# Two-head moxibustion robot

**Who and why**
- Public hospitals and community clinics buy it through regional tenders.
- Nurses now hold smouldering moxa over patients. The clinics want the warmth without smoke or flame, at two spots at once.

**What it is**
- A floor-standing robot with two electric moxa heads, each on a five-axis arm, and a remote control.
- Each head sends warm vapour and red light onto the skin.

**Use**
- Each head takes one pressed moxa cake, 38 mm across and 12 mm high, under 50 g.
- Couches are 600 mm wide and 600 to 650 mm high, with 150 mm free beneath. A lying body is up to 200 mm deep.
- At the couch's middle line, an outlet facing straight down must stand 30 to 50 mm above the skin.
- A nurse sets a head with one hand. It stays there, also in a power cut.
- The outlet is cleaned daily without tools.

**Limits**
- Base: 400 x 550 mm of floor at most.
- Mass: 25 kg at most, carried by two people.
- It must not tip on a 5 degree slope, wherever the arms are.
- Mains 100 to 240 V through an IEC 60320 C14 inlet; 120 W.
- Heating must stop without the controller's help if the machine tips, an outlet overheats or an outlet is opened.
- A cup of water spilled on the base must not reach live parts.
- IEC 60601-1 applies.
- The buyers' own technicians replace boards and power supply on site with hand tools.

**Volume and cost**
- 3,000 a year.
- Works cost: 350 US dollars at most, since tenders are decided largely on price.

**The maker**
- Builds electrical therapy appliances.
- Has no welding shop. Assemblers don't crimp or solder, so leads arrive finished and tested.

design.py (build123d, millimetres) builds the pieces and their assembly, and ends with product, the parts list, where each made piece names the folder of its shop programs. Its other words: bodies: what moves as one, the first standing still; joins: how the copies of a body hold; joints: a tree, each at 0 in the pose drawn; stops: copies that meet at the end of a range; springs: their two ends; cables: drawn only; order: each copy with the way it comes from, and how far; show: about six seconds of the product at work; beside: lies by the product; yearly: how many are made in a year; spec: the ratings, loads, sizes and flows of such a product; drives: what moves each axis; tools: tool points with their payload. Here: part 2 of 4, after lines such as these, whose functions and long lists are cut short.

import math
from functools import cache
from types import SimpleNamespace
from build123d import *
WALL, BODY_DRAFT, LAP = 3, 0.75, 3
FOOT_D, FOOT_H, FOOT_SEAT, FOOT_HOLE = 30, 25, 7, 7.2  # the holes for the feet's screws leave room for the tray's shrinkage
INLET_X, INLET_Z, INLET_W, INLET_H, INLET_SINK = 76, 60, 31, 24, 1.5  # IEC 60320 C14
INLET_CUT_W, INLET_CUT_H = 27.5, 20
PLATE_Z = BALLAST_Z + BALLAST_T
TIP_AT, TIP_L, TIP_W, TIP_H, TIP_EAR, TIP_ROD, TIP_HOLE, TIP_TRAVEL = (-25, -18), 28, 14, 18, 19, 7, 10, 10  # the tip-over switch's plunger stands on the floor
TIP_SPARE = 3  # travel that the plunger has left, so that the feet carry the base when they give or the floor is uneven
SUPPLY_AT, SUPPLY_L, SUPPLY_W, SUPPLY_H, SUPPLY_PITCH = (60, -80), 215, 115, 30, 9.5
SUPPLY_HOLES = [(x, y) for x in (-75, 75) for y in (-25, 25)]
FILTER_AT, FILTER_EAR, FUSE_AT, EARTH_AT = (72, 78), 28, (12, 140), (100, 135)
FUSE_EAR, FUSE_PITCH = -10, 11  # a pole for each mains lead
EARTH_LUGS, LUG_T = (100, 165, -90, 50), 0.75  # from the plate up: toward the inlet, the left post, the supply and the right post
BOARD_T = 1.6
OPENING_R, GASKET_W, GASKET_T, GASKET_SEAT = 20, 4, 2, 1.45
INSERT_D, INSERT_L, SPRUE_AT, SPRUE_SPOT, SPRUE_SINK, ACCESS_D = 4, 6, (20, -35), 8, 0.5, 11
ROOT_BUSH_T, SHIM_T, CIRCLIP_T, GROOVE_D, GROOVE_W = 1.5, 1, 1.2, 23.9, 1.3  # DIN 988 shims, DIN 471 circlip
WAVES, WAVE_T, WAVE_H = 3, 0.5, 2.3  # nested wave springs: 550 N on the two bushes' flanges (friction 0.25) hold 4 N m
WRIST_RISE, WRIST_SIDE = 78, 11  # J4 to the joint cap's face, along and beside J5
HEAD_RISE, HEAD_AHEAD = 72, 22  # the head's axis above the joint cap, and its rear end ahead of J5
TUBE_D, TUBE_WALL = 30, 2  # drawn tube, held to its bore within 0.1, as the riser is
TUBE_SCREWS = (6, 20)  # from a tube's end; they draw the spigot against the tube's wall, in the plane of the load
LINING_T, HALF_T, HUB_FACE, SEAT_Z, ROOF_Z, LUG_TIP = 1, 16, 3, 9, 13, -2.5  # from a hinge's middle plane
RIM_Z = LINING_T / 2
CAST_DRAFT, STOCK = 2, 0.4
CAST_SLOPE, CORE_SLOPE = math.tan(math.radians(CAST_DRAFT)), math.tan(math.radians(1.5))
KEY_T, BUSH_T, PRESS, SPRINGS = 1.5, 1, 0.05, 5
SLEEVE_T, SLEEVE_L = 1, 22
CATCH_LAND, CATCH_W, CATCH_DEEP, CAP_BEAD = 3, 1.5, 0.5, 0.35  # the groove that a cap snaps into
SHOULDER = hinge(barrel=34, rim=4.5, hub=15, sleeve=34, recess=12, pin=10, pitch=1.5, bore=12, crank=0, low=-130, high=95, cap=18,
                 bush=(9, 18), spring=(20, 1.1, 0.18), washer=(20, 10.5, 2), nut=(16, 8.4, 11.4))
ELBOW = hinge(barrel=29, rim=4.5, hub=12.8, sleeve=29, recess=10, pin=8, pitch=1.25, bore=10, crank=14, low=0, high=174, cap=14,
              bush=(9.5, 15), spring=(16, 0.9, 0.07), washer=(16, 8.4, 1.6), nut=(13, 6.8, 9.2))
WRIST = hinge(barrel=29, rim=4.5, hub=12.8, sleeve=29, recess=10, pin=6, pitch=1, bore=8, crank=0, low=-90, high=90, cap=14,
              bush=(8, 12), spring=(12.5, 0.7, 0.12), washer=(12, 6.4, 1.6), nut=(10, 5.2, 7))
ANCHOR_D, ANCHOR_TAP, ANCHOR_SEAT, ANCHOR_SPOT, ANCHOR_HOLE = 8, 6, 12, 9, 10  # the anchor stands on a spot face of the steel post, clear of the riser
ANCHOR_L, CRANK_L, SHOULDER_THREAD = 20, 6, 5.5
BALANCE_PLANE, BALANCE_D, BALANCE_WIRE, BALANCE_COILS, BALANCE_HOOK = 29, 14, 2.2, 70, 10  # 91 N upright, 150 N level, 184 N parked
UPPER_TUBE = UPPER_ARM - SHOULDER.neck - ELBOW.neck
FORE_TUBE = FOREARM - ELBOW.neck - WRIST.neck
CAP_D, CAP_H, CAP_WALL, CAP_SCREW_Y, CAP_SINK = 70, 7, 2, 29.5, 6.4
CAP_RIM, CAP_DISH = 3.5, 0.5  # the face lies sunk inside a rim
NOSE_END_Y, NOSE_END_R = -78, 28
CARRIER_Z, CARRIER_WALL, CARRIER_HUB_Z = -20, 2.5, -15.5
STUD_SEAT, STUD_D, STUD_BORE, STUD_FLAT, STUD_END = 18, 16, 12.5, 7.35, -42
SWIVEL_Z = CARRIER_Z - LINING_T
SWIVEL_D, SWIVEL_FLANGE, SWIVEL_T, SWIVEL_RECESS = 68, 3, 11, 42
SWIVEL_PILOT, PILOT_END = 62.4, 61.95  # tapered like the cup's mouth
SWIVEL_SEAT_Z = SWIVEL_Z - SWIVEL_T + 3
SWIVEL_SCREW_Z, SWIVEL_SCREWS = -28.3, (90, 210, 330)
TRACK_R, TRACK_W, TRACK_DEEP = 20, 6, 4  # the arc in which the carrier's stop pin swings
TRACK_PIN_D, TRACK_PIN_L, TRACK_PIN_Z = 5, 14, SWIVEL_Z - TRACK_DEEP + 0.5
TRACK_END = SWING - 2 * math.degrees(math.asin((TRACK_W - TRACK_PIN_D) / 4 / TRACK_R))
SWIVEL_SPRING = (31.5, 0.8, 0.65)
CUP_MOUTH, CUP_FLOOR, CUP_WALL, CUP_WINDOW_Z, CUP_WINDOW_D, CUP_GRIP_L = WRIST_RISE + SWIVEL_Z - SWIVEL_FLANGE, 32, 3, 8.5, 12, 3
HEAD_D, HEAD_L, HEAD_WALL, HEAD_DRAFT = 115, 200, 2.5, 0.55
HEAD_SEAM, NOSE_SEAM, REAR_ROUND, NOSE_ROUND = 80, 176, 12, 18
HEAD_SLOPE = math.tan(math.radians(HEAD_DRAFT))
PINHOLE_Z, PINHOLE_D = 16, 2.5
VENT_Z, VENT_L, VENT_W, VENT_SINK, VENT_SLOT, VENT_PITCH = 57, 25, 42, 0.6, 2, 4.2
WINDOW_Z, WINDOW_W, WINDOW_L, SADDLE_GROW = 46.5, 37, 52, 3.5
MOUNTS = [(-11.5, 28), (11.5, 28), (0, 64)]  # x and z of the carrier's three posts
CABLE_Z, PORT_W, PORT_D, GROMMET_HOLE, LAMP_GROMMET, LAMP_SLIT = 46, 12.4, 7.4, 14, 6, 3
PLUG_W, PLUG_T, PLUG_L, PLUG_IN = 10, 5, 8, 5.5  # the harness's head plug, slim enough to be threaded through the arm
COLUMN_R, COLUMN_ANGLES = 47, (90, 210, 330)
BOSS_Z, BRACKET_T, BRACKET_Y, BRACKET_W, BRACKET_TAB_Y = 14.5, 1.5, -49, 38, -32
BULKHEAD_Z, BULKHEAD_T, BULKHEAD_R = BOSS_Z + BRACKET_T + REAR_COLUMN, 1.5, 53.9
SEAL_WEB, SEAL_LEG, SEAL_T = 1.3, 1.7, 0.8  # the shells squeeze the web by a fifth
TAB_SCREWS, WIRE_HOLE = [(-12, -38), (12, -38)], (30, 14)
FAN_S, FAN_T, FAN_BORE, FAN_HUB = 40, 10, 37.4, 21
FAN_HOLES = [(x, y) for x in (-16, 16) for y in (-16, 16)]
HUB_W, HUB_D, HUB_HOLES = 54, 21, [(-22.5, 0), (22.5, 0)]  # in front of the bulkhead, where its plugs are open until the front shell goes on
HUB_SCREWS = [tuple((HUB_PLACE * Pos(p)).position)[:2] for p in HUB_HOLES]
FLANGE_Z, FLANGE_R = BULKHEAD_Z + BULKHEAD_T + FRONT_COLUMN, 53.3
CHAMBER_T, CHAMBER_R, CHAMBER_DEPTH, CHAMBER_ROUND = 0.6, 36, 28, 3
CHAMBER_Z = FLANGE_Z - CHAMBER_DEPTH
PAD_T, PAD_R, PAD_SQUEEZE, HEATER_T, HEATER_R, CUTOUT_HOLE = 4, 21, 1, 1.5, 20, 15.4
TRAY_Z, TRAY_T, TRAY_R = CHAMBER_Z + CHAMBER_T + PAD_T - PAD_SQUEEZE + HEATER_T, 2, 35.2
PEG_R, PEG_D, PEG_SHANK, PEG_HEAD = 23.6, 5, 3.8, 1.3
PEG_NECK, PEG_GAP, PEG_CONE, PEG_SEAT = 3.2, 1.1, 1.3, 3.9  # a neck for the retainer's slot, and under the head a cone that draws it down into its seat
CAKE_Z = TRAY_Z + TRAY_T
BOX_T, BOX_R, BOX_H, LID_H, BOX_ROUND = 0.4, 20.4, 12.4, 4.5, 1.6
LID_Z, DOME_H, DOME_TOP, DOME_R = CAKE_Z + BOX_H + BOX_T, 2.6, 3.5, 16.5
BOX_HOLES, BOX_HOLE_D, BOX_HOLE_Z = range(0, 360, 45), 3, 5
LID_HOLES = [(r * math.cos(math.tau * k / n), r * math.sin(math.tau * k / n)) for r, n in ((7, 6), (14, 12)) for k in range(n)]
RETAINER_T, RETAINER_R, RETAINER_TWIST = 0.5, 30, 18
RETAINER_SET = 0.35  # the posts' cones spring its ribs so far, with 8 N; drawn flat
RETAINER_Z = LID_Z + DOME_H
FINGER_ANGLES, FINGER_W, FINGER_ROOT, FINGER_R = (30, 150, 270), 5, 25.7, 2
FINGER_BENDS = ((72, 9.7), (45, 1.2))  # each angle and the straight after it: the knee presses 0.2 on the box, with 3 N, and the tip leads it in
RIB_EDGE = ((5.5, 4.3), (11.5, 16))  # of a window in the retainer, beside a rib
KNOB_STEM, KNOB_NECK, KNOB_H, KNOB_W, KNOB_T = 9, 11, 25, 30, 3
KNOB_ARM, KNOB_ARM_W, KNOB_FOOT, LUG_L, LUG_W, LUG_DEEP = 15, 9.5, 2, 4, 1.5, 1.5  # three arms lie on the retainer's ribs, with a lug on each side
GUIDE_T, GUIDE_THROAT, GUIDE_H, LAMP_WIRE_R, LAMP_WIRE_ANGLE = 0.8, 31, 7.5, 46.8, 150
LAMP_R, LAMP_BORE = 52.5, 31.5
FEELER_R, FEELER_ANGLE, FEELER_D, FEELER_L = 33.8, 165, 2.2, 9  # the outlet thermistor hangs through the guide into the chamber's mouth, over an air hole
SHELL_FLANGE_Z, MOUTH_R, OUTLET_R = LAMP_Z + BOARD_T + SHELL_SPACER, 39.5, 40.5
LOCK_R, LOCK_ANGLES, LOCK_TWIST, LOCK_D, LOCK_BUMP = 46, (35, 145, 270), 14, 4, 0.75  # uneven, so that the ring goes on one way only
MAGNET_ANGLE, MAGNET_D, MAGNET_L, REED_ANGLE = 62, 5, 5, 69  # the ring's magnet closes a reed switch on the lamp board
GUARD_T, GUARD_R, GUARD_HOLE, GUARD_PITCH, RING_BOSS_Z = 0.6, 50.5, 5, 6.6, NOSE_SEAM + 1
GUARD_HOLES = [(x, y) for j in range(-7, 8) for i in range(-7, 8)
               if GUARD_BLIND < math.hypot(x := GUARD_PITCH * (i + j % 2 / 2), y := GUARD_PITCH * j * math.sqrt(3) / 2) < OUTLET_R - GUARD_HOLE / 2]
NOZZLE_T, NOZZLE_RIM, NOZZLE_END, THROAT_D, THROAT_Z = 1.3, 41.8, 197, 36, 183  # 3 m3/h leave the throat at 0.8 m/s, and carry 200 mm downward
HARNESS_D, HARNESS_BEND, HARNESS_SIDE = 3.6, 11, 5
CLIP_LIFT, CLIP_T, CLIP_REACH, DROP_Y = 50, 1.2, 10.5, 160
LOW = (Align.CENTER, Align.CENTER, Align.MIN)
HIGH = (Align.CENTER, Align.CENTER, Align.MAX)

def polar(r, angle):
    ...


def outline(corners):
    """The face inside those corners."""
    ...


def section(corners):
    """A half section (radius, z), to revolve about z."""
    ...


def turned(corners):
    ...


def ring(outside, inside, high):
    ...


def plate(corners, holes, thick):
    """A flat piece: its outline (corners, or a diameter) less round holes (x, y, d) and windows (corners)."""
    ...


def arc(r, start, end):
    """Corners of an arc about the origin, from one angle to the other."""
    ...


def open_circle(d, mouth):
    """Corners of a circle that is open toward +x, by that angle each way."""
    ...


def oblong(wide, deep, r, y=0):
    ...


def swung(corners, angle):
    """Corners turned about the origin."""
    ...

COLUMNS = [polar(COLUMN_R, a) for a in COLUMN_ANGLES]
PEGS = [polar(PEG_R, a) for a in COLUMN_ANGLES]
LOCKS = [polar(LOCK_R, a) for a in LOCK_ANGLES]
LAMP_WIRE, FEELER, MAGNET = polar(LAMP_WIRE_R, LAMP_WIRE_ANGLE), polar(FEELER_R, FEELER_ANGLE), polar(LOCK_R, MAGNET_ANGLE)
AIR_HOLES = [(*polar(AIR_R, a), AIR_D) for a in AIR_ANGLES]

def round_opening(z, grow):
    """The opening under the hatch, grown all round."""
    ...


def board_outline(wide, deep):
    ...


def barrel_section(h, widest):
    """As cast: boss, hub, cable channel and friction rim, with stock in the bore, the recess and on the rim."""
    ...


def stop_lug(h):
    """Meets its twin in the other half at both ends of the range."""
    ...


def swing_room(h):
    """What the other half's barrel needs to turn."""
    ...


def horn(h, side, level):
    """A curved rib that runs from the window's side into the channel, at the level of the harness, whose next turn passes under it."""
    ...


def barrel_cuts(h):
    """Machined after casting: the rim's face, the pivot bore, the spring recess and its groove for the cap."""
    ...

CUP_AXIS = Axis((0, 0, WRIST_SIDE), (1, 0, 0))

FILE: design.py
CUP_SIDE = CUP_WINDOW_D / 2 - (CUP_FLOOR - WRIST.wall) * CORE_SLOPE


def cup_core(extra=0):
    """The room for the swivel's nut, and the cable's window into the channel."""
    mouth = SWIVEL_D / 2 - CUP_WALL + 0.3
    with BuildPart() as core:
        revolve(Plane.XY.offset(WRIST_SIDE) * outline([(CUP_FLOOR, 0), (CUP_FLOOR, 13), (CUP_FLOOR + 9.5, mouth - 0.3, 2), (CUP_MOUTH + extra, mouth + extra * 0.03), (CUP_MOUTH + extra, 0)]), CUP_AXIS)
        with Locations(Location((CUP_FLOOR, 0, CUP_WINDOW_Z), (0, -90, 0))):
            Cone(CUP_WINDOW_D / 2, CUP_WINDOW_D / 2 - 11 * CORE_SLOPE, 11, align=LOW)
    return core.part


def cup_casting():
    with BuildPart() as casting:
        revolve(Plane.XY.offset(WRIST_SIDE) * outline([(CUP_FLOOR - 11.5, 0), (CUP_FLOOR + 7.5, SWIVEL_D / 2, 4), (CUP_MOUTH, SWIVEL_D / 2), (CUP_MOUTH, 0)]), CUP_AXIS)
        add(swing_room(WRIST), mode=Mode.SUBTRACT)
        with Locations((0, 0, ROOF_Z + 1)):
            Cylinder(WRIST.barrel - 3.6, TUBE_D, align=HIGH, mode=Mode.SUBTRACT)
        revolve(section(barrel_section(WRIST, WRIST_SIDE)), Axis.Z)
        add(stop_lug(WRIST))
        add(horn(WRIST, CUP_SIDE, CUP_WINDOW_Z))
        add(cup_core(1), mode=Mode.SUBTRACT)
    return casting.part


def make_wrist_cup():  # the wrist's outer half, which houses the head swivel
    with BuildPart() as cup:
        add(cup_casting())
        add(barrel_cuts(WRIST), mode=Mode.SUBTRACT)
        with Locations(*[Pos(WRIST_RISE + SWIVEL_SCREW_Z, 0, WRIST_SIDE) * Rot(a - 180, 0, 0) for a in SWIVEL_SCREWS]):
            Cylinder(1.7, SWIVEL_D, align=LOW, mode=Mode.SUBTRACT)
    return cup.part


def make_tube(length):
    with BuildPart() as tube:
        Cylinder(TUBE_D / 2, length, align=LOW)
        Cylinder(TUBE_D / 2 - TUBE_WALL, length, align=LOW, mode=Mode.SUBTRACT)
        with Locations(*[Location((0, 0, z), (-90, 0, 0)) for end in TUBE_SCREWS for z in (end, length - end)]):
            Cylinder(2.25, TUBE_D, align=LOW, mode=Mode.SUBTRACT)
    return tube.part


def make_upper_tube():
    return make_tube(UPPER_TUBE)


def make_forearm_tube():
    return make_tube(FORE_TUBE)


PIN_HEAD, FLAT_Z = 3, SEAT_Z + BUSH_T - 0.4


def pin_profile(h):
    """Head, knurled seat, journal and thread: radius and z, from the tip back."""
    head, seat, shank = h.bore / 2 + 2, (h.bore + PRESS) / 2, h.journal / 2
    return [(shank - 0.6 * h.pitch, h.tip), (shank, h.tip - 0.6 * h.pitch), (shank, -RIM_Z),
            (seat - 0.4, -RIM_Z), (seat, -RIM_Z - 0.4), (seat, -SEAT_Z), (head, -SEAT_Z), (head, -SEAT_Z - PIN_HEAD)]


def make_pin(h):
    with BuildPart() as pin:
        revolve(section([(0, h.tip), *pin_profile(h), (0, -SEAT_Z - PIN_HEAD)]), Axis.Z)
        with Locations((h.flat, 0, FLAT_Z)):  # flat for the keyed washer
            Box(h.pin, h.pin, h.tip, align=(Align.MIN, Align.CENTER, Align.MIN), mode=Mode.SUBTRACT)
    return pin.part


def make_shoulder_pin():
    return make_pin(SHOULDER)


def make_elbow_pin():
    return make_pin(ELBOW)


def make_wrist_pin():
    return make_pin(WRIST)


def d_hole(d, flat):
    """Corners of a round hole with one flat toward +x."""
    return open_circle(d, math.degrees(math.acos(2 * flat / d)))


def key_washer_blank(h):
    return h.spring[0] + 1, [d_hole(h.pin + 0.1, h.flat + 0.05)]


def make_shoulder_washer():
    return plate(*key_washer_blank(SHOULDER), KEY_T)


def make_elbow_washer():
    return plate(*key_washer_blank(ELBOW), KEY_T)


def make_wrist_washer():
    return plate(*key_washer_blank(WRIST), KEY_T)


def lining_blank(h):
    return 2 * h.barrel - 0.4, [(0, 0, 2 * h.wall + 0.4)]


SWIVEL_LINING = (64, [(0, 0, 54)])


def make_shoulder_lining():
    return plate(*lining_blank(SHOULDER), LINING_T)


def make_elbow_lining():  # the wrist takes it too
    return plate(*lining_blank(ELBOW), LINING_T)


def make_swivel_lining():
    return plate(*SWIVEL_LINING, LINING_T)


def make_sleeve(h):  # lies loose round both hubs, and keeps the harness out of the stop lugs' way
    return ring(h.sleeve, h.sleeve - 2 * SLEEVE_T, SLEEVE_L)


def make_shoulder_sleeve():
    return make_sleeve(SHOULDER)


def make_elbow_sleeve():  # the wrist takes it too
    return make_sleeve(ELBOW)


PIN_CAP, CAP_BRIM, CAP_SKIRT, SKIRT_T, CAP_TAB, CAP_SLIT, CAP_LEAN = 1.6, 1.6, 4.3, 1, 7, 1, 0.11


def pry_notch(h):
    with BuildPart() as notch:
        with Locations((0, h.recess, 0)):
            Box(5, 2 * CAP_BRIM, 0.7, align=(Align.CENTER, Align.MIN, Align.MIN))
    return notch.part


def make_hinge_cap(h, high):  # two tabs snap into the spring recess with 35 N; it is prised out at the notch to set the nut
    brim, skirt, bead = h.recess + CAP_BRIM, h.recess - 0.05, h.recess + CAP_BEAD
    inside, back = skirt - SKIRT_T, -CATCH_LAND - CAP_BEAD
    cone, top = h.recess - 0.3, h.recess - 0.3 - CAP_LEAN * (high - PIN_CAP)
    crown = [(0, high), (top, high, 2), (cone, PIN_CAP)] if high > PIN_CAP else [(0, high)]
    hollow = [(cone - SKIRT_T + 0.2, 0), (top - SKIRT_T + 0.15, high - 1.5, 0.8), (0, high - 1.5)] if high > PIN_CAP else [(inside - 0.05, 0.1), (0, 0.1)]
    with BuildPart() as cap:
        revolve(section([*crown, (brim - 0.1, PIN_CAP, 0.6), (brim, 0), (skirt, 0), (skirt, back + bead - skirt), (bead, back), (bead, back - 0.3),
                         (skirt - 0.2, -CAP_SKIRT), (inside + 0.05, -CAP_SKIRT), *hollow]), Axis.Z)
        with BuildSketch():  # the bead stays only on the tabs, and slits set them free
            Circle(brim)
            Circle(skirt, mode=Mode.SUBTRACT)
            Rectangle(CAP_TAB, 2 * brim, mode=Mode.SUBTRACT)
            with GridLocations(CAP_TAB + CAP_SLIT, 1, 2, 1):
                Rectangle(CAP_SLIT, 2 * brim)
        extrude(amount=-CAP_SKIRT, mode=Mode.SUBTRACT)
        add(pry_notch(h), mode=Mode.SUBTRACT)
    return cap.part


def make_shoulder_pin_cap():
    return make_hinge_cap(SHOULDER, PIN_CAP)


def make_shoulder_nut_cap():
    return make_hinge_cap(SHOULDER, SHOULDER.cap)


def make_elbow_pin_cap():
    return make_hinge_cap(ELBOW, PIN_CAP)


def make_elbow_nut_cap():
    return make_hinge_cap(ELBOW, ELBOW.cap)


# ---------------------------------------------------------------- head swivel

def make_swivel_plate():
    top, step, bottom, bore = SWIVEL_Z, SWIVEL_Z - SWIVEL_FLANGE, SWIVEL_Z - SWIVEL_T, STUD_SEAT / 2
    with BuildPart() as swivel:
        revolve(section([(bore, top), (SWIVEL_D / 2, top), (SWIVEL_D / 2, step), (SWIVEL_PILOT / 2, step), (PILOT_END / 2, bottom + 0.8),
                         (PILOT_END / 2 - 0.8, bottom), (SWIVEL_RECESS / 2, bottom), (SWIVEL_RECESS / 2, SWIVEL_SEAT_Z), (bore + 0.4, SWIVEL_SEAT_Z),
                         (bore, SWIVEL_SEAT_Z + 0.4)]), Axis.Z)
        with BuildSketch(Plane.XY.offset(top)):
            SlotArc(Edge.make_circle(TRACK_R, start_angle=-TRACK_END, end_angle=TRACK_END), TRACK_W)
        extrude(amount=TRACK_DEEP, dir=(0, 0, -1), mode=Mode.SUBTRACT)
        with Locations(*[Rot(0, 0, a) * Location((SWIVEL_PILOT / 2, 0, SWIVEL_SCREW_Z), (0, -90, 0)) for a in SWIVEL_SCREWS]):
            Cylinder(1.5, 6.5, align=LOW, mode=Mode.SUBTRACT)  # M3
            Cylinder(1.25, 8, align=LOW, mode=Mode.SUBTRACT)
    return swivel.part


STUD_HEAD_Z, STUD_FLAT_Z = CARRIER_HUB_Z + 1.5, SWIVEL_SEAT_Z - BUSH_T + 0.4
STUD_PROFILE = [(STUD_D / 2 - 0.62, STUD_END), (STUD_D / 2 - 0.02, STUD_END + 0.6), (STUD_D / 2 - 0.02, CARRIER_Z), ((STUD_SEAT + PRESS) / 2 - 0.4, CARRIER_Z),
                ((STUD_SEAT + PRESS) / 2, CARRIER_Z + 0.4), ((STUD_SEAT + PRESS) / 2, CARRIER_HUB_Z), (STUD_SEAT / 2 + 2, CARRIER_HUB_Z), (STUD_SEAT / 2 + 2, STUD_HEAD_Z)]
STUD_FLARE = 2


def make_swivel_stud():  # hollow for the harness and its plug, M16 x 1
    with BuildPart() as stud:
        revolve(section([(STUD_BORE / 2, STUD_END), *STUD_PROFILE, (STUD_BORE / 2 + STUD_FLARE, STUD_HEAD_Z), (STUD_BORE / 2, STUD_HEAD_Z - STUD_FLARE)]), Axis.Z)
        with Locations((STUD_FLAT, 0, STUD_FLAT_Z)):
            Box(STUD_D, STUD_D, 20, align=(Align.MIN, Align.CENTER, Align.MAX), mode=Mode.SUBTRACT)
    return stud.part


SWIVEL_WASHER_BLANK = (SWIVEL_SPRING[0] + 1, [d_hole(STUD_D + 0.1, STUD_FLAT + 0.05)])


def make_swivel_washer():
    return plate(*SWIVEL_WASHER_BLANK, KEY_T)


def carrier_plan(z, inset=0.0):
    """The round joint, drawn out under the head."""
    big, small = CAP_D / 2 - inset, NOSE_END_R - inset
    lean = math.degrees(math.asin((small - big) / -NOSE_END_Y))
    a, b = Vector(polar(big, lean)), Vector(polar(small, lean)) + Vector(0, NOSE_END_Y)
    with BuildSketch(Plane.XY.offset(z)) as plan:
        with BuildLine():
            ThreePointArc(a, (0, big), (-a.X, a.Y))
            Line((-a.X, a.Y), (-b.X, b.Y))
            ThreePointArc((-b.X, b.Y), (0, NOSE_END_Y - small), b)
            Line(b, a)
        make_face()
    return plan.sketch


POSTS = [(x, -HEAD_AHEAD - z) for x, z in MOUNTS]
POST_TOP_Z, POST_SEAT = HEAD_RISE + BRACKET_Y, 4


def carrier_casting():
    floor, tall = CARRIER_Z + CARRIER_WALL, POST_TOP_Z - CARRIER_Z
    with BuildPart() as casting:
        extrude(carrier_plan(-CAP_H), amount=CARRIER_Z + CAP_H, taper=CAST_DRAFT)
        fillet(casting.edges().group_by(Axis.Z)[0], 2)
        extrude(carrier_plan(-CAP_H, CARRIER_WALL - 0.3), amount=floor + CAP_H, taper=3, mode=Mode.SUBTRACT)
        fillet(casting.edges().filter_by_position(Axis.Z, floor - 0.01, floor + 0.01), 1)
        with Locations((0, 0, floor)):
            Cone(STUD_SEAT / 2 + 4.3, STUD_SEAT / 2 + 4, CARRIER_HUB_Z - floor, align=LOW)
        with Locations((0, CAP_SCREW_Y, floor)):  # boss for the cap's screw
            Cone(4.4, 4, -CAP_H - floor, align=LOW)
        with Locations((TRACK_R, 0, floor)):  # boss for the stop pin
            Cone(5, 4.7, TRACK_PIN_Z + TRACK_PIN_L - floor, align=LOW)
        with Locations((TRACK_R, 0, CARRIER_Z)):
            Cone(TRACK_PIN_D / 2 - 0.7, TRACK_PIN_D / 2 - 0.4, TRACK_PIN_Z + TRACK_PIN_L - CARRIER_Z, align=LOW, mode=Mode.SUBTRACT)
        for x, y in POSTS[:2]:  # ribs from the hub to the rear posts
            with BuildSketch(Plane.XY.offset(floor)):
                with Locations((x, y)):
                    Rectangle(2.6, -y - 6.5, align=(Align.CENTER, Align.MIN))
            extrude(amount=9, taper=3)
        with Locations(*[(x, y, CARRIER_Z) for x, y in POSTS]):  # posts for the head
            Cone(7, 5.9, tall, align=LOW)
            Cone(4.9, 3.9, tall - POST_SEAT, align=LOW, mode=Mode.SUBTRACT)
            Cone(3.4, 2.25, tall, align=LOW, mode=Mode.SUBTRACT)
        with Locations((0, 0, CARRIER_Z)):
            Cone(STUD_SEAT / 2 - 0.5, STUD_SEAT / 2 - 0.2, CARRIER_HUB_Z - CARRIER_Z, align=LOW, mode=Mode.SUBTRACT)
    return casting.part


def make_head_carrier():
    with BuildPart() as carrier:
        add(carrier_casting())
        with Locations((0, 0, CARRIER_Z)):
            Cylinder(STUD_SEAT / 2, CARRIER_HUB_Z - CARRIER_Z, align=LOW, mode=Mode.SUBTRACT)
        with Locations((TRACK_R, 0, CARRIER_Z)):
            Cylinder(TRACK_PIN_D / 2, TRACK_PIN_L, align=LOW, mode=Mode.SUBTRACT)
        with Locations((0, CAP_SCREW_Y, -CAP_H)):
            Cylinder(1.5, 7.5, align=HIGH, mode=Mode.SUBTRACT)  # M3
            Cylinder(1.25, 9.5, align=HIGH, mode=Mode.SUBTRACT)
    return carrier.part


def head_radius(z):
    return HEAD_D / 2 - abs(z - HEAD_SEAM) * HEAD_SLOPE


def saddle_plan(z, grow):
    with BuildSketch(Plane.XY.offset(z)) as plan:
        with Locations((0, -HEAD_AHEAD - WINDOW_Z)):
            RectangleRounded(WINDOW_W + 2 * grow, WINDOW_L + 2 * grow, 7 + grow)
    return plan.sketch


def head_room():
    """The rear shell with a little play, as it lies over the carrier."""
    with BuildPart() as room:
        with Locations(Location((0, -HEAD_AHEAD, HEAD_RISE), (90, 0, 0))):
            Cone(head_radius(0) + 0.2, head_radius(HEAD_SEAM) + 0.2, HEAD_SEAM, align=LOW)
    return room.part


CAP_SEAT = 1.5


def make_joint_cap():
    with BuildPart() as cap:
        extrude(carrier_plan(-CAP_H), amount=CAP_H, taper=1.5)
        fillet(cap.edges().group_by(Axis.Z)[-1], 2)
        extrude(carrier_plan(-CAP_H, CAP_WALL), amount=CAP_H - CAP_WALL, taper=1.5, mode=Mode.SUBTRACT)
        extrude(carrier_plan(0, CAP_RIM), amount=-CAP_DISH, taper=30, mode=Mode.SUBTRACT)
        extrude(saddle_plan(-CAP_DISH, SADDLE_GROW), amount=POST_TOP_Z + CAP_DISH, taper=1)  # saddle up to the head
        extrude(saddle_plan(-CAP_WALL, SADDLE_GROW - CAP_WALL + 0.1), amount=POST_TOP_Z + 5, taper=1, mode=Mode.SUBTRACT)
        add(head_room(), mode=Mode.SUBTRACT)
        with Locations((0, CAP_SCREW_Y, -CAP_H)):  # the screw lies sunk in a cup
            Cone(4.3, 4.5, CAP_H - CAP_WALL, align=LOW)
            Cylinder(1.7, CAP_H, align=LOW, mode=Mode.SUBTRACT)
        with Locations((0, CAP_SCREW_Y, CAP_SEAT - CAP_H)):
            Cone(CAP_SINK / 2 - 0.1, CAP_SINK / 2, CAP_H - CAP_SEAT, align=LOW, mode=Mode.SUBTRACT)
    return cap.part


# ---------------------------------------------------------------- head

def vent_slots():
    """Slanted slots that fill an ellipse: y, z and length of each."""
    a, b, out = VENT_W / 2 - 2, VENT_L / 2 - 2, []
    for k in range(-3, 4):
        shift = k * VENT_PITCH * math.sqrt(2)
        out.append((shift * a * a / (a * a + b * b), -shift * b * b / (a * a + b * b), 2 * math.sqrt(2) * a * b * math.sqrt(a * a + b * b - shift * shift) / (a * a + b * b)))
    return out


def vent_opening():
    """A shallow oval field with its slots, on the head's right side."""
    side = Plane.YZ.offset(HEAD_D / 2 + 30)
    with BuildPart() as vent:
        with BuildSketch(side):
            with Locations((0, VENT_Z)):
                SlotOverall(VENT_W, VENT_L)
        extrude(amount=-45)
        Cone(head_radius(0) - VENT_SINK, head_radius(HEAD_SEAM) - VENT_SINK, HEAD_SEAM, align=LOW, mode=Mode.SUBTRACT)
        with BuildSketch(side):
            for y, z, length in vent_slots():
                with Locations((y, VENT_Z + z)):
                    SlotOverall(length, VENT_SLOT, rotation=45)
        extrude(amount=-40)
    return vent.part


def window_opening():  # the carrier's posts and the harness come in here
    with BuildPart() as window:
        with BuildSketch(Plane.XZ.offset(50)):
            with Locations((0, WINDOW_Z)):
                RectangleRounded(WINDOW_W, WINDOW_L, 7)
        extrude(amount=30)
    return window.part


def pinhole_opening():
    with BuildPart() as pinhole:
        with Locations(Location((0, HEAD_D / 2 - 4, PINHOLE_Z), (-90, 0, 0))):
            Cylinder(PINHOLE_D / 2, 30, align=LOW)
    return pinhole.part


def make_rear_shell():
    seam, end, w = HEAD_D / 2, head_radius(0), HEAD_WALL
    with BuildPart() as shell:
        revolve(section([(0, 0), (end, 0, REAR_ROUND), (seam, HEAD_SEAM - 0.3), (seam - 0.3, HEAD_SEAM), (seam - 1.45, HEAD_SEAM), (seam - 1.5, HEAD_SEAM + LAP),
                         (seam - w, HEAD_SEAM + LAP), (end - w, w, REAR_ROUND - w), (0, w)]), Axis.Z)
        with Locations(*[(x, y, w - 0.3) for x, y in COLUMNS]):  # bosses for the tie columns
            Cone(4, 3.8, BOSS_Z - w + 0.3, align=LOW)
        with Locations(*[(x, y, BOSS_Z) for x, y in COLUMNS]):
            Cylinder(INSERT_D / 2, INSERT_L, align=HIGH, mode=Mode.SUBTRACT)
            Cone(1.5, 1.75, BOSS_Z - w - 1, align=HIGH, mode=Mode.SUBTRACT)
        for opening in (vent_opening(), window_opening(), pinhole_opening()):
            add(opening, mode=Mode.SUBTRACT)
    return shell.part


def keyhole_eye(r, d, slot):
    """Corners of a round hole on the circle r, open toward +y for a slot along that circle: from the slot's inner edge to its outer."""
    inner, outer = (math.degrees(math.acos((edge**2 - r**2 - d**2 / 4) / (r * d))) for edge in (r - slot / 2, r + slot / 2))
    return [(r + x, *rest) for x, *rest in arc(d / 2, inner, 360 + outer)]


def keyhole(r, d, slot, twist, end):
    """Corners of a bayonet keyhole: an eye at -twist, a slot that follows the circle r, and the corners of its end."""
    def along(a, b):
        a, b = Vector(a), Vector(b)
        corner = (a + b).normalized() * (a.length / math.cos(math.radians(a.get_angle(b) / 2)))
        return corner.X, corner.Y, a.length

    eye = swung(keyhole_eye(r, d, slot), -twist)
    return [*eye, along(eye[-1], end[0]), *end, along(end[-1], eye[0])]


def lock_keyhole():
    """The slot's inner edge is a tongue; the stud bends it 0.5 on a ramp, and rests behind a flank of 45 degrees, which holds 0.6 N m."""
    half = LOCK_D / 2 + 0.25
    inner, free = LOCK_R - half, MOUTH_R - 1
    return keyhole(LOCK_R, 7.6, 2 * half, LOCK_TWIST, [(LOCK_R + half, 0), (LOCK_R + half, half, half), (free, half), (free, half - 1.3), (inner, half - 1.3),
                                                       (inner, -0.6), (inner + LOCK_BUMP, -0.6 - LOCK_BUMP), polar(inner, -6)])


def index_mark(z):
    """A small raised rib on top, by which the parts are lined up."""
    with BuildPart() as mark:
        with Locations((0, head_radius(z) - 0.55, z + 0.4)):
            Cone(0.9, 0.5, 2.5, align=LOW)
    return mark.part


SPIGOT_R = head_radius(NOSE_SEAM) - 2.2


def make_front_shell():
    seam, end, w = HEAD_D / 2, head_radius(NOSE_SEAM), HEAD_WALL
    with BuildPart() as shell:
        revolve(section([(seam - 1.1, HEAD_SEAM), (seam - 0.3, HEAD_SEAM), (seam, HEAD_SEAM + 0.3), (end, NOSE_SEAM - 0.3), (end - 0.3, NOSE_SEAM), (SPIGOT_R, NOSE_SEAM),
                         (SPIGOT_R - 0.1, NOSE_SEAM + 2), (SPIGOT_R - 1.3, NOSE_SEAM + 2), (SPIGOT_R - 1.4, NOSE_SEAM), (MOUTH_R + 0.05, NOSE_SEAM),
                         (MOUTH_R, SHELL_FLANGE_Z), (end - w + 0.03, SHELL_FLANGE_Z, 1), (seam - w, HEAD_SEAM + LAP + 0.3), (seam - 1.15, HEAD_SEAM + LAP + 0.3)]), Axis.Z)
        with Locations(*[(x, y, NOSE_SEAM) for x, y in COLUMNS]):
            CounterSinkHole(1.7, 3.4, depth=w + 0.1, counter_sink_angle=90)
        for a in LOCK_ANGLES:  # the nose ring twists into these, past tongues that hold it
            extrude(Plane.XY.offset(SHELL_FLANGE_Z) * outline(swung(lock_keyhole(), a)), amount=w, mode=Mode.SUBTRACT)
        add(index_mark(HEAD_SEAM))
    return shell.part


NOSE_CENTRE = Vector(head_radius(NOSE_SEAM) - 0.1 - NOSE_ROUND, HEAD_L - NOSE_ROUND + 0.8)


def nose_section():
    """A hollow ring: the rounded end, and a wall that turns back in, to hold the nozzle's rim on the guard."""
    outside, w, tip, foot = head_radius(NOSE_SEAM), 2, 2.8, RING_BOSS_Z + NOZZLE_T
    centre = NOSE_CENTRE
    bead = centre + Vector(polar(NOSE_ROUND - tip, 70))
    with BuildSketch() as face:
        with BuildLine():
            for less in (0, w):
                ThreePointArc(*[centre + Vector(polar(NOSE_ROUND - less, a)) for a in (1, 35, 70)])
                ThreePointArc(*[bead + Vector(polar(tip - less, a)) for a in (70, 125, 179)])
            Polyline(centre + Vector(polar(NOSE_ROUND, 1)), (outside, NOSE_SEAM + 0.3), (outside - 0.3, NOSE_SEAM), (outside - w, NOSE_SEAM), centre + Vector(polar(NOSE_ROUND - w, 1)))
            Polyline(bead + Vector(polar(tip, 179)), (OUTLET_R, foot), (OUTLET_R + w, foot), bead + Vector(polar(tip - w, 179)))
        make_face()
    return Plane.XZ * face.sketch


def make_nose_ring():
    with BuildPart() as nose:
        revolve(nose_section(), Axis.Z)
        for x, y in (*LOCKS, MAGNET):  # bosses for the lock studs and the magnet
            with BuildPart(mode=Mode.PRIVATE) as boss:
                with Locations((x, y, RING_BOSS_Z)):
                    Cone(3.9, 4.15, HEAD_L - RING_BOSS_Z, align=LOW)
                revolve(section([(0, RING_BOSS_Z), (55, RING_BOSS_Z), (55, 188), (51, 194.3), (45, 198.6), (0, 198.6)]), Axis.Z, mode=Mode.INTERSECT)
            add(boss.part)
        with Locations(*[(x, y, RING_BOSS_Z) for x, y in LOCKS]):
            Cylinder(INSERT_D / 2, INSERT_L, align=LOW, mode=Mode.SUBTRACT)
            Cone(1.85, 1.6, 18, align=LOW, mode=Mode.SUBTRACT)
        with Locations((*MAGNET, RING_BOSS_Z)):
            Cone(MAGNET_D / 2 + 0.1, MAGNET_D / 2 + 0.03, MAGNET_L, align=LOW, mode=Mode.SUBTRACT)
            Cone(1.85, 1.6, 18, align=LOW, mode=Mode.SUBTRACT)
        add(index_mark(NOSE_SEAM))
    return nose.part


BRACKET_ROUND, CLINCH_D = 2 * BRACKET_T, 4.2
BRACKET_PLATE = [(BRACKET_W / 2, BRACKET_Y + BRACKET_ROUND), (BRACKET_W / 2, -38, 3), (50, -27.5, 6), (6, 52.5, 5), (-6, 52.5, 5), (-50, -27.5, 6),
                 (-BRACKET_W / 2, -38, 3), (-BRACKET_W / 2, BRACKET_Y + BRACKET_ROUND)]
BRACKET_HOLES = [(*p, 3.4) for p in COLUMNS] + [(0, -8, 26)]
BRACKET_FOOT_HOLES = [(x, z, 5.4) for x, z in MOUNTS]
TAB_PILOT, PORT_R = 2.3, 0.8

def make_head_bracket():  # joins carrier, rear shell and bulkhead
    t, y, root = BRACKET_T, BRACKET_Y, BRACKET_Y + BRACKET_ROUND
    with BuildPart() as bracket:
        with Locations((0, 0, BOSS_Z)):
            add(plate(BRACKET_PLATE, BRACKET_HOLES, t))
        foot = [(root, BOSS_Z), (y, BOSS_Z, BRACKET_ROUND), (y, BULKHEAD_Z, BRACKET_ROUND), (BRACKET_TAB_Y, BULKHEAD_Z), (BRACKET_TAB_Y, BULKHEAD_Z - t),
                (y + t, BULKHEAD_Z - t, t), (y + t, BOSS_Z + t, t), (root, BOSS_Z + t)]
        extrude(Plane.YZ * outline(foot), amount=BRACKET_W / 2, both=True)
        for x, z, d in BRACKET_FOOT_HOLES:
            with Locations(Location((x, y, z), (-90, 0, 0))):
                Cylinder(d / 2, t, align=LOW, mode=Mode.SUBTRACT)
        extrude(Plane.XZ.offset(-y) * outline(oblong(PORT_W, PORT_D, PORT_R, CABLE_Z)), amount=t, dir=(0, 1, 0), mode=Mode.SUBTRACT)  # for the harness socket
        with Locations(*[(*p, BULKHEAD_Z) for p in TAB_SCREWS]):
            Cylinder(TAB_PILOT / 2, t, align=HIGH, mode=Mode.SUBTRACT)
    return bracket.part


def make_hub_board():
    return plate(board_outline(HUB_W, HUB_D), [(*p, 3.2) for p in HUB_HOLES], BOARD_T)


BULKHEAD_BLANK = (2 * BULKHEAD_R, [(0, 0, FAN_BORE - 1), (*WIRE_HOLE, GROMMET_HOLE), *[(*p, CLINCH_D) for p in HUB_SCREWS],
                                   *[(*p, 3.4) for p in COLUMNS + FAN_HOLES + TAB_SCREWS]])


def make_bulkhead():  # with its edge seal it parts the intake from the blown side
    return plate(*BULKHEAD_BLANK, BULKHEAD_T)


CHAMBER_INSIDE = [(0, CHAMBER_Z + CHAMBER_T), (CHAMBER_R, CHAMBER_Z + CHAMBER_T, CHAMBER_ROUND), (CHAMBER_R, FLANGE_Z + CHAMBER_T, CHAMBER_ROUND), (FLANGE_R, FLANGE_Z + CHAMBER_T)]
CHAMBER_OUTSIDE = [(0, CHAMBER_Z), (CHAMBER_R + CHAMBER_T, CHAMBER_Z, CHAMBER_ROUND + CHAMBER_T), (CHAMBER_R + CHAMBER_T, FLANGE_Z, CHAMBER_ROUND - CHAMBER_T), (FLANGE_R, FLANGE_Z)]
LAMP_NOTCH = swung([(LAMP_WIRE_R + x, *rest) for x, *rest in open_circle(LAMP_GROMMET, math.degrees(math.asin(LAMP_SLIT / LAMP_GROMMET)))]
                   + [(FLANGE_R + 1, s * LAMP_SLIT / 2) for s in (-1, 1)], LAMP_WIRE_ANGLE)  # the lamps' lead goes in from the rim, with its plug on
FLANGE_HOLES = [(*p, 3.4) for p in COLUMNS]
FLOOR_HOLES = [(0, 0, CUTOUT_HOLE + 0.6), *AIR_HOLES, *[(*p, 3.2) for p in PEGS]]


def drawn(inside, outside, holes):
    """A pressing between two half sections, pierced along its axis."""
    with BuildPart() as piece:
        revolve(section(outside + inside[::-1]), Axis.Z)
        for hole in holes:
            if isinstance(hole, list):
                extrude(outline(hole), amount=HEAD_L, both=True, mode=Mode.SUBTRACT)
            else:
                with Locations(hole[:2]):
                    Cylinder(hole[2] / 2, 2 * HEAD_L, mode=Mode.SUBTRACT)
    return piece.part


def make_chamber():
    return drawn(CHAMBER_INSIDE, CHAMBER_OUTSIDE, [*FLOOR_HOLES, *FLANGE_HOLES, LAMP_NOTCH])


GUIDE_FOOT, GUIDE_SLOPE = 39.5, math.radians(70)
GUIDE_TOP, GUIDE_LEAN = GUIDE_FOOT - GUIDE_H / math.tan(GUIDE_SLOPE), GUIDE_T * math.tan(GUIDE_SLOPE / 2)
GUIDE_INSIDE = [(0, GUIDE_H), (GUIDE_TOP, GUIDE_H, 2), (GUIDE_FOOT, 0, 2 + GUIDE_T), (FLANGE_R, 0)]
GUIDE_OUTSIDE = [(0, GUIDE_H + GUIDE_T), (GUIDE_TOP + GUIDE_LEAN, GUIDE_H + GUIDE_T, 2 + GUIDE_T), (GUIDE_FOOT + GUIDE_LEAN, GUIDE_T, 2), (FLANGE_R, GUIDE_T)]
THROAT = [(0, 0, 2 * GUIDE_THROAT), (*FEELER, FEELER_D + 1)]


def make_flow_guide():  # leads the vapour past the lamps
    return drawn(GUIDE_INSIDE, GUIDE_OUTSIDE, [*THROAT, *FLANGE_HOLES, LAMP_NOTCH])


def make_lamp_board():
    return plate(2 * LAMP_R, [(0, 0, 2 * LAMP_BORE), *[(*p, 3.2) for p in COLUMNS]], BOARD_T)


PAD_BLANK = (2 * PAD_R, [(0, 0, CUTOUT_HOLE)])


def make_insulating_pad():  # presses heater and cut-out on the tray
    return plate(*PAD_BLANK, PAD_T)


TRAY_BLANK = (2 * TRAY_R, [*AIR_HOLES, *[(*p, PEG_SHANK + 0.2) for p in PEGS]])


def make_heater_tray():
    return plate(*TRAY_BLANK, TRAY_T)


PEG_FOOT = CHAMBER_Z + CHAMBER_T - CAKE_Z
PEG_WAIST = RETAINER_Z + RETAINER_T - RETAINER_SET - CAKE_Z - PEG_CONE * (PEG_SEAT - PEG_NECK) / (PEG_D - PEG_NECK)  # where the cone starts
PEG_TIP, PEG_TOP, PEG_LEAD = PEG_FOOT - 4.8, PEG_WAIST + PEG_CONE + PEG_HEAD, 0.8


def make_tray_post():  # holds the heater stack, centres the cake box and takes the retainer
    body, neck, shank = PEG_D / 2, PEG_NECK / 2, PEG_SHANK / 2
    return turned([(0, PEG_TIP), (1.2, PEG_TIP), (1.5, PEG_TIP + 0.3), (1.5, PEG_FOOT), (shank, PEG_FOOT), (shank, 0), (body, 0), (body, PEG_WAIST - PEG_GAP),
                   (neck, PEG_WAIST - PEG_GAP), (neck, PEG_WAIST), (body, PEG_WAIST + PEG_CONE), (body, PEG_TOP - PEG_LEAD), (body - PEG_LEAD, PEG_TOP), (0, PEG_TOP)])


def cup_sections(r, high):
    """Inside and outside of a thin drawn cup that stands on z = 0."""
    return [(0, BOX_T), (r - BOX_T, BOX_T, BOX_ROUND), (r - BOX_T, high)], [(0, 0), (r, 0, BOX_ROUND + BOX_T), (r, high)]


LID_R, BOX_RIM, LID_HOLE_D = BOX_R + BOX_T + 0.1, BOX_H - 1.05, 4  # the rim meets the lid's round


def make_cake_box():
    with BuildPart() as box:
        add(drawn(*cup_sections(BOX_R, BOX_RIM), []))
        with Locations(*[Rot(0, 0, a) * Location((0, 0, BOX_HOLE_Z), (0, 90, 0)) for a in BOX_HOLES]):
            Cylinder(BOX_HOLE_D / 2, BOX_R + 1, align=LOW, mode=Mode.SUBTRACT)
    return box.part


LID_SECTIONS = [[(0, z - DOME_H), (DOME_TOP, z - DOME_H), (DOME_R, z), *rest] for (_, z), *rest in cup_sections(LID_R, LID_H)]


LID_SCREW = (0, 0, 3.2)


def make_cake_lid():  # its rim presses the cake on the box's floor
    return drawn(*LID_SECTIONS, [LID_SCREW, *[(*p, LID_HOLE_D) for p in LID_HOLES]])


def retainer_blank(tip):
    """Three keyholes, a hole for the knob's screw, and three windows, each round a finger that ends at that radius."""
    slot, half, relief = PEG_NECK + 0.3, FINGER_W / 2, FINGER_ROOT + 0.8
    seat = [(x, -y, *rest) for x, y, *rest in reversed(keyhole_eye(PEG_R, PEG_SEAT, slot))]
    side = [(*RIB_EDGE[0], 1), (*RIB_EDGE[1], 2), (20, 8, 4), (20.5, half + 1.2, 0.5), (relief, half + 1.2, 0.3), (relief, half, 0.3), (tip, half)]
    window = [(x, -y, *rest) for x, y, *rest in side] + side[::-1]
    return 2 * RETAINER_R, [LID_SCREW, *[swung(window, a) for a in FINGER_ANGLES],
                            *[swung(keyhole(PEG_R, PEG_D + 0.6, slot, RETAINER_TWIST, seat), a) for a in COLUMN_ANGLES]]


def finger_face(lift):
    """Corners (radius, z) along a bent finger, so far above its underside."""
    here, heading, corners = Vector(FINGER_ROOT, lift), 180, [(FINGER_ROOT, lift)]
    for angle, straight in FINGER_BENDS:
        reach = (FINGER_R + lift) * math.tan(math.radians(angle / 2))
        here += Vector(polar(reach, heading))
        corners.append((here.X, here.Y, FINGER_R + lift))
        heading += angle
        here += Vector(polar(reach + straight, heading))
    return [*corners, (here.X, here.Y)]


def make_cake_retainer():  # three springy ribs press lid and box on the tray, and three fingers hold the box, so that all come out as one cartridge
    with BuildPart() as retainer:
        add(plate(*retainer_blank(FINGER_ROOT), RETAINER_T))
        for a in FINGER_ANGLES:
            extrude(Rot(0, 0, a) * section(finger_face(0) + finger_face(RETAINER_T)[::-1]), amount=FINGER_W / 2, both=True)
    return retainer.part


def make_cake_knob():  # a thin blade stays cool; a twist of 0.4 N m locks or frees the cartridge, and 1 N m presses the lugs with 14 MPa
    inner, outer = map(Vector, RIB_EDGE)
    slant = Vector(1, 0).get_angle(outer - inner)
    lug = inner + Vector(polar(5.5, slant)) + Vector(polar(LUG_W / 2 + 0.1, slant - 90))
    with BuildPart() as knob:
        with BuildSketch():
            with PolarLocations(KNOB_ARM / 2, 3, start_angle=COLUMN_ANGLES[0]):
                RectangleRounded(KNOB_ARM, KNOB_ARM_W, 1)
        extrude(amount=KNOB_FOOT)
        Cone(KNOB_STEM / 2 + 0.2, KNOB_STEM / 2, KNOB_NECK, align=LOW)
        with BuildSketch():
            SlotOverall(KNOB_W, KNOB_T)
        extrude(amount=KNOB_H, taper=0.6)
        fillet(knob.edges().group_by(Axis.Z)[-1], 0.8)
        with BuildSketch():
            with Locations(*[Rot(0, 0, a) * Pos(lug.X, s * lug.Y) * Rot(0, 0, s * slant) for a in FINGER_ANGLES for s in (-1, 1)]):
                RectangleRounded(LUG_L, LUG_W, 0.3)
        extrude(amount=-LUG_DEEP)
        Cone(1.25, 1.15, KNOB_NECK - 1.5, align=LOW, mode=Mode.SUBTRACT)
    return knob.part


GUARD_BLANK = (2 * GUARD_R, [(*p, GUARD_HOLE) for p in GUARD_HOLES] + [(*p, 3.2) for p in LOCKS])


def make_outlet_guard():
    return plate(*GUARD_BLANK, GUARD_T)


NOZZLE_SLOPE = math.tan(math.radians(1.5))


def make_nozzle():  # clear, for the lamps; it gathers the air into a jet, and the trough round its throat catches crumbs and tar
    t, wall, throat = NOZZLE_T, OUTLET_R - 0.2, THROAT_D / 2
    shoulder = RING_BOSS_Z + t
    outer, inner = wall - (NOZZLE_END - shoulder) * NOZZLE_SLOPE, throat + (NOZZLE_END - THROAT_Z) * NOZZLE_SLOPE
    return turned([(NOZZLE_RIM, RING_BOSS_Z), (NOZZLE_RIM, shoulder), (wall, shoulder), (outer, NOZZLE_END, 2.3), (inner, NOZZLE_END, 2.3), (throat, THROAT_Z, 0.6),
                   (throat + t, THROAT_Z, 0.3), (inner + t, NOZZLE_END - t, 1), (outer - t, NOZZLE_END - t, 1), (wall - t, RING_BOSS_Z)])


# ---------------------------------------------------------------- bought parts

def make_screw(d, length, head, high, key, top=None):
    """A socket screw; top is the crown's diameter on a button or pan head."""
    crown = [(head / 2, 0.9 * high), (0.45 * head, high)] if top is None else [(head / 2, 0.2 * high), (0.43 * head, 0.55 * high), (top / 2, high)]
    with BuildPart() as screw:
        revolve(section([(0, -length), (0.39 * d, -length), (d / 2, 0.12 * d - length), (d / 2, 0), (head / 2, 0), *crown, (0, high)]), Axis.Z)
        with BuildSketch(Plane.XY.offset(high)):
            RegularPolygon(key / 2, 6, major_radius=False)
        extrude(amount=-0.55 * high, mode=Mode.SUBTRACT)
    return screw.part


def make_cap_screw(d, length):  # ISO 4762
    return make_screw(d, length, *{4: (7, 4, 3), 6: (10, 6, 5), 8: (13, 8, 6)}[d])


def make_button_screw(d, length):  # ISO 7380
    return make_screw(d, length, *{3: (5.7, 1.65, 2, 2.5), 4: (7.6, 2.2, 2.5, 3.1)}[d])


def make_pan_screw(d, length, pointed=False):  # ISO 7045, or a tapping screw
    head, high = {2.9: (5.5, 2.4), 3: (5.6, 2.4), 3.5: (6.6, 2.9)}[d]
    tip = [(0.1 * d, -length), (d / 2, 0.8 * d - length)] if pointed else [(0.39 * d, -length), (d / 2, 0.12 * d - length)]
    with BuildPart() as screw:
        revolve(section([(0, -length), *tip, (d / 2, 0), (head / 2, 0), (head / 2, high, 0.5 * high), (0, high)]), Axis.Z)
        with Locations(Pos(0, 0, high), Pos(0, 0, high) * Rot(0, 0, 90)):
            Box(0.55 * head, 0.12 * head, high, mode=Mode.SUBTRACT)
    return screw.part


def make_countersunk_screw():  # ISO 10642 M3 x 8
    with BuildPart() as screw:
        revolve(section([(0, -8), (1.2, -8), (1.5, -7.7), (1.5, -1.86), (3.36, 0), (0, 0)]), Axis.Z)
        with BuildSketch():
            RegularPolygon(1, 6, major_radius=False)
        extrude(amount=-1.3, mode=Mode.SUBTRACT)
    return screw.part


def make_nut(d, flats, hexagon, high=None):
    with BuildPart() as nut:
        with BuildSketch():
            RegularPolygon(flats / 2, 6, major_radius=False)
        extrude(amount=hexagon)
        if high:  # the nylon ring's collar
            with Locations((0, 0, hexagon)):
                Cone(0.47 * flats, 0.4 * flats, high - hexagon, align=LOW)
        Cylinder(d / 2, 3 * flats, mode=Mode.SUBTRACT)
    return nut.part


def make_standoff(length):  # M3, male and female
    with BuildPart() as standoff:
        with BuildSketch():
            RegularPolygon(2.75, 6, major_radius=False)
        extrude(amount=length)
        Cylinder(1.5, 6, align=HIGH)
        with Locations((0, 0, length)):
            Cylinder(1.5, min(6.5, length - 1), align=HIGH, mode=Mode.SUBTRACT)
    return standoff.part


def make_dowel(d, length):  # ISO 8740
    return turned([(0, 0), (0.4 * d, 0), (d / 2, 0.1 * d), (d / 2, length - 0.1 * d), (0.4 * d, length), (0, length)])


def make_bush(bore, outside, length, flange, thick):
    return turned([(bore / 2, thick - length), (outside / 2 - 0.25, thick - length), (outside / 2, thick - length + 0.6), (outside / 2, 0), (flange / 2, 0),
                   (flange / 2, thick), (bore / 2, thick, 0.4)])


def make_disc_spring(pin, outside, thick, cone):  # DIN 2093, as loaded
    return turned([(outside / 2, 0), (outside / 2, thick), (pin / 2 + 0.1, thick + cone), (pin / 2 + 0.1, cone)])


WAVE_SET = 0.3  # squeezed by 0.9, of which so much is drawn into the shim


def make_wave_spring():
    def wave(r):
        return Edge.make_spline([(*polar(r, a), (WAVE_H + WAVE_SET - WAVES * WAVE_T) / 2 * (1 + math.cos(math.radians(3 * a)))) for a in range(0, 360, 10)], periodic=True)

    with BuildPart() as spring:
        extrude(Face.make_surface_from_curves(wave(12.65), wave(17.5)), amount=WAVE_T, dir=(0, 0, 1))
    return spring.part


def make_balance_spring(length):  # between its pins' middles, both hooks open toward -y; its coils are drawn as a tube
    eye = (BALANCE_D - BALANCE_WIRE) / 2
    middle = eye - (BALANCE_WIRE + ANCHOR_D) / 2
    with BuildPart() as spring:
        with Locations((0, 0, length / 2)):
            Cylinder(BALANCE_D / 2 + 0.02, length - 2 * BALANCE_HOOK)
            Cylinder(BALANCE_D / 2 - BALANCE_WIRE - 0.02, length, mode=Mode.SUBTRACT)
        for end, way in ((0, 1), (length, -1)):
            with BuildLine(Plane.YZ) as hook:
                Line((eye, end + way * (BALANCE_HOOK + BALANCE_WIRE)), (eye, end + way * middle))
                ThreePointArc((eye, end + way * middle), (0, end + way * (middle - eye)), (-eye, end + way * middle))
            with BuildSketch(Plane.XY.offset(end + way * (BALANCE_HOOK + BALANCE_WIRE))):
                with Locations((0, eye)):
                    Circle(BALANCE_WIRE / 2)
            sweep(path=hook.line)
    return spring.part


def make_circlip():
    with BuildPart() as clip:
        with BuildSketch():
            with Locations((0, 0.6)):
                Circle(GROOVE_D / 2 + 2.4)
            with Locations((-4.1, -13.6), (4.1, -13.6)):
                Circle(2.3)
                Circle(1, mode=Mode.SUBTRACT)
            Circle(GROOVE_D / 2, mode=Mode.SUBTRACT)
            Rectangle(4.2, GROOVE_D, align=(Align.CENTER, Align.MAX), mode=Mode.SUBTRACT)
        extrude(amount=CIRCLIP_T)
    return clip.part


def make_foot():
    return turned([(3.2, 0), (FOOT_D / 2, 0), (FOOT_D / 2 - 1.2, -FOOT_H, 2.3), (6.5, -FOOT_H), (6.5, -FOOT_SEAT), (7.3, -FOOT_SEAT), (7.3, 1 - FOOT_SEAT), (3.2, 1 - FOOT_SEAT)])


def make_grommet(hole):  # for a 1.5 panel
    bore, flange, lip = {GROMMET_HOLE: (3, 9, 2), LAMP_GROMMET: (2, 4.5, 1.5)}[hole]
    half = [(hole / 2, 0), (flange, 0, 0.4 * lip), (flange, lip, 0.4 * lip), (bore, lip, 0.2 * lip)]
    return turned(half + [(r, -1.5 - z, *rest) for r, z, *rest in reversed(half)])


def make_cable_bush(hole, bore, length):  # its barbs are left off
    outside = hole / 2 + 0.02
    return turned([(bore / 2, -length), (outside - length * CORE_SLOPE, -length), (outside, 0), (hole / 2 + 2, 0), (hole / 2 + 2, 1.2, 0.5), (bore / 2, 1.2, 1)])


def make_edge_seal(r, panel):
    inner, outer = r - SEAL_LEG, r + SEAL_WEB
    return turned([(inner, -SEAL_T), (outer, -SEAL_T, SEAL_T), (outer, panel + SEAL_T, SEAL_T), (inner, panel + SEAL_T), (inner, panel), (r, panel), (r, 0), (inner, 0)])


def make_hatch_gasket():
    with BuildPart() as gasket:
        extrude(round_opening(0, GASKET_W + 0.5), amount=GASKET_T)
        extrude(round_opening(0, 0.5), amount=GASKET_T, mode=Mode.SUBTRACT)
    return gasket.part


def make_harness_clip():  # the cable runs along y
    r = HARNESS_D / 2 + CLIP_T
    with BuildPart() as clip:
        with BuildSketch():
            SlotOverall(2 * CLIP_REACH + 10, 10)
            with Locations((CLIP_REACH, 0)):
                Circle(2.2, mode=Mode.SUBTRACT)
            split(bisect_by=Plane.YZ)
        extrude(amount=2 * CLIP_T)
        with Locations(Location((0, 0, r), (90, 0, 0))):
            Cylinder(r, 10)
            Cylinder(HARNESS_D / 2, 10, mode=Mode.SUBTRACT)
    return clip.part


SOCKET_NOSE, DETENT_Z = 6, -3


def make_harness_socket():  # 2 mm pitch, two rows of four: its nose stands on the sheet, toward -z
    with BuildPart() as socket:
        with BuildSketch():
            RectangleRounded(PORT_W + 1.6, PORT_D - 0.2, 0.6)
        extrude(amount=-SOCKET_NOSE)
        with BuildSketch():
            RectangleRounded(PORT_W - 0.2, PORT_D - 0.2, PORT_R)
        extrude(amount=9)
        with BuildSketch(Plane.XY.offset(-SOCKET_NOSE)):
            RectangleRounded(PLUG_W + 0.1, PLUG_T + 0.1, 0.6)
        extrude(amount=PLUG_IN, mode=Mode.SUBTRACT)
        for s in (-1, 1):  # ears that spring out behind the sheet
            edge = s * PORT_W / 2
            extrude(Plane.XZ * outline([(edge - s * 0.3, BRACKET_T + 0.05), (edge + s * 0.6, BRACKET_T + 0.05), (edge - s * 0.3, 7)]), amount=2, both=True)
        with Locations((0, PORT_D / 2, DETENT_Z - 0.05)):  # window for the plug's catch, which keys it too
            Box(3, PORT_D, 2, align=LOW, mode=Mode.SUBTRACT)
    return socket.part


def make_harness_plug():
    side = PLUG_T / 2
    with BuildPart() as plug:
        with BuildSketch(Plane.XY.offset(PLUG_IN - SOCKET_NOSE)):
            RectangleRounded(PLUG_W, PLUG_T, 0.6)
        extrude(amount=-PLUG_L)
        extrude(Plane.YZ * outline([(side - 0.1, DETENT_Z), (side + 0.45, DETENT_Z), (side - 0.1, DETENT_Z + 1.8)]), amount=1.3, both=True)
    return plug.part


def make_clinch_nut():  # M4
    return turned([(2, -0.9), (2.7, -0.9), (2.7, 0), (3.95, 0), (3.95, 2), (2, 2)])


def make_insert():  # M3, heat-set
    return turned([(1.5, -INSERT_L), (INSERT_D / 2, -INSERT_L), (INSERT_D / 2, 0), (1.5, 0)])


SHOULDER_SCREWS = {4: (3, 0.5, 7, 3), 8: (6, 1, 13, 5.5)}  # by shoulder: thread, pitch, head, its height


def make_shoulder_screw(d, length, reach=SHOULDER_THREAD):
    size, _, head, high = SHOULDER_SCREWS[d]
    with BuildPart() as screw:
        revolve(section([(0, -reach), (size / 2 - 0.3, -reach), (size / 2, 0.3 - reach), (size / 2, 0), (d / 2, 0), (d / 2, length),
                         (head / 2, length), (head / 2, length + high - 0.3), (head / 2 - 0.3, length + high), (0, length + high)]), Axis.Z)
        with BuildSketch(Plane.XY.offset(length + high)):
            RegularPolygon(d / 4, 6, major_radius=False)
        extrude(amount=-high / 2, mode=Mode.SUBTRACT)
    return screw.part


INLET_PINS = [(-7, -2), (7, -2), (0, 2)]


def make_inlet():
    flange, panel = 2, WALL - INLET_SINK
    with BuildPart() as inlet:
        with BuildSketch():
            RectangleRounded(INLET_W, INLET_H, 1.8)
        extrude(amount=flange)
        with BuildSketch():
            RectangleRounded(INLET_CUT_W - 0.4, INLET_CUT_H - 0.4, 2.3)
        extrude(amount=-16)
        extrude(Plane.XY.offset(flange) * outline([(-12.3, -8.3, 1.5), (12.3, -8.3, 1.5), (12.3, 3.3, 1), (7.3, 8.3, 1), (-7.3, 8.3, 1), (-12.3, 3.3, 1)]),
                amount=-16.5, mode=Mode.SUBTRACT)
        for s in (-1, 1):  # snaps that spring out behind the wall
            edge = s * INLET_CUT_W / 2
            extrude(Plane.XZ * outline([(edge - s * 0.5, -panel - 0.1), (edge + s * 0.7, -panel - 0.1), (edge - s * 0.5, -panel - 7)]), amount=4, both=True)
        with Locations(*INLET_PINS):
            Box(2, 4, 16, align=HIGH, mode=Mode.SUBTRACT)
    return inlet.part


def make_inlet_pins():
    with BuildPart() as pins:
        for (x, y), length in zip(INLET_PINS, (12, 12, 15)):
            with Locations((x, y, -16)):
                Box(2, 4, length + 1.5, align=LOW)
                Box(0.8, 6.3, 8, align=HIGH)
        chamfer(pins.edges().filter_by(lambda e: e.center().Z > -3), 0.6)
    return pins.part


SUPPLY_ENDS = [-SUPPLY_W / 2 + 3 + (k + 0.5) * SUPPLY_PITCH for k in range(9)]  # L, N, earth, three minus, three plus


def make_power_supply():  # its clear terminal cover is left off
    edge, middle = SUPPLY_L / 2 - 17, SUPPLY_ENDS[4]
    with BuildPart() as supply:
        with Locations((-8.5, 0, 0)):
            Box(SUPPLY_L - 17, SUPPLY_W, SUPPLY_H, align=LOW)
        Box(SUPPLY_L, SUPPLY_W, 1.5, align=LOW)
        with Locations((edge + 7.5, middle, 0)):
            Box(15, 9 * SUPPLY_PITCH + 1.5, SUPPLY_H - 13, align=LOW)
            with GridLocations(1, SUPPLY_PITCH, 1, 10):
                Box(15, 1.5, SUPPLY_H - 5, align=LOW)
        with Locations(*[(edge + 8.5, y, SUPPLY_H - 13) for y in SUPPLY_ENDS]):
            Cylinder(3.3, 2.5, align=LOW)
        with Locations((-8.5, 0, SUPPLY_H)):
            with GridLocations(12, 12, 15, 8):
                Box(7, 7, 2, mode=Mode.SUBTRACT)
        with Locations(*SUPPLY_HOLES):
            Cylinder(2, 4, align=LOW, mode=Mode.SUBTRACT)
    return supply.part


def make_mains_filter():
    with BuildPart() as can:
        with BuildSketch():
            RectangleRounded(44, 32, 3)
        extrude(amount=22)
        with BuildSketch():
            SlotCenterToCenter(2 * FILTER_EAR, 10)
            with GridLocations(2 * FILTER_EAR, 1, 2, 1):
                Circle(1.7, mode=Mode.SUBTRACT)
        extrude(amount=1)
        with Locations((-12, 0, 13), (12, 0, 13)):
            Box(6.3, 48, 0.8)
    return can.part


def make_fuse_holder():
    with BuildPart() as holder:
        with Locations((0, FUSE_PITCH / 2, 0)):
            Box(28, 11 + FUSE_PITCH, 16, align=LOW)
        with Locations((0, FUSE_EAR, 0)):
            Box(9, 9, 2, align=LOW)
            Cylinder(1.7, 2, align=LOW, mode=Mode.SUBTRACT)
        with Locations((0, 0, 13), (0, FUSE_PITCH, 13)):
            Box(40, 4.8, 0.8)
    return holder.part


TIP_TABS = [(x, 0, TIP_H + 7) for x in (-8, 8)]


def make_tip_switch():  # its inside is left out
    with BuildPart() as switch:
        Box(TIP_L, TIP_W, TIP_H, align=LOW)
        with BuildSketch():
            SlotCenterToCenter(2 * TIP_EAR, 9)
            with GridLocations(2 * TIP_EAR, 1, 2, 1):
                Circle(1.7, mode=Mode.SUBTRACT)
        extrude(amount=2)
        with Locations(*TIP_TABS):
            Box(0.8, 4.8, 8, align=HIGH)
        Cylinder(TIP_ROD / 2 + 0.03, TIP_H - 2, align=LOW, mode=Mode.SUBTRACT)
    return switch.part


def make_tip_plunger():  # the floor holds it in for as long as the base stands
    top = PLATE_Z + TIP_H - 2 - TIP_SPARE
    return turned([(0, 0), (TIP_ROD / 2, 0, 3), (TIP_ROD / 2, top), (0, top)])


def make_ring_terminal(d):  # 4.25 d long from its screw
    with BuildPart() as terminal:
        with BuildSketch():
            Circle(d)
            Rectangle(2 * d, d, align=(Align.MIN, Align.CENTER))
            Circle(d / 2 + 0.15, mode=Mode.SUBTRACT)
        extrude(amount=LUG_T)
        with Locations(Location((1.75 * d, 0, d / 2 + 0.1), (0, 90, 0))):
            Cylinder(d / 2, 2.5 * d, align=LOW)
    return terminal.part
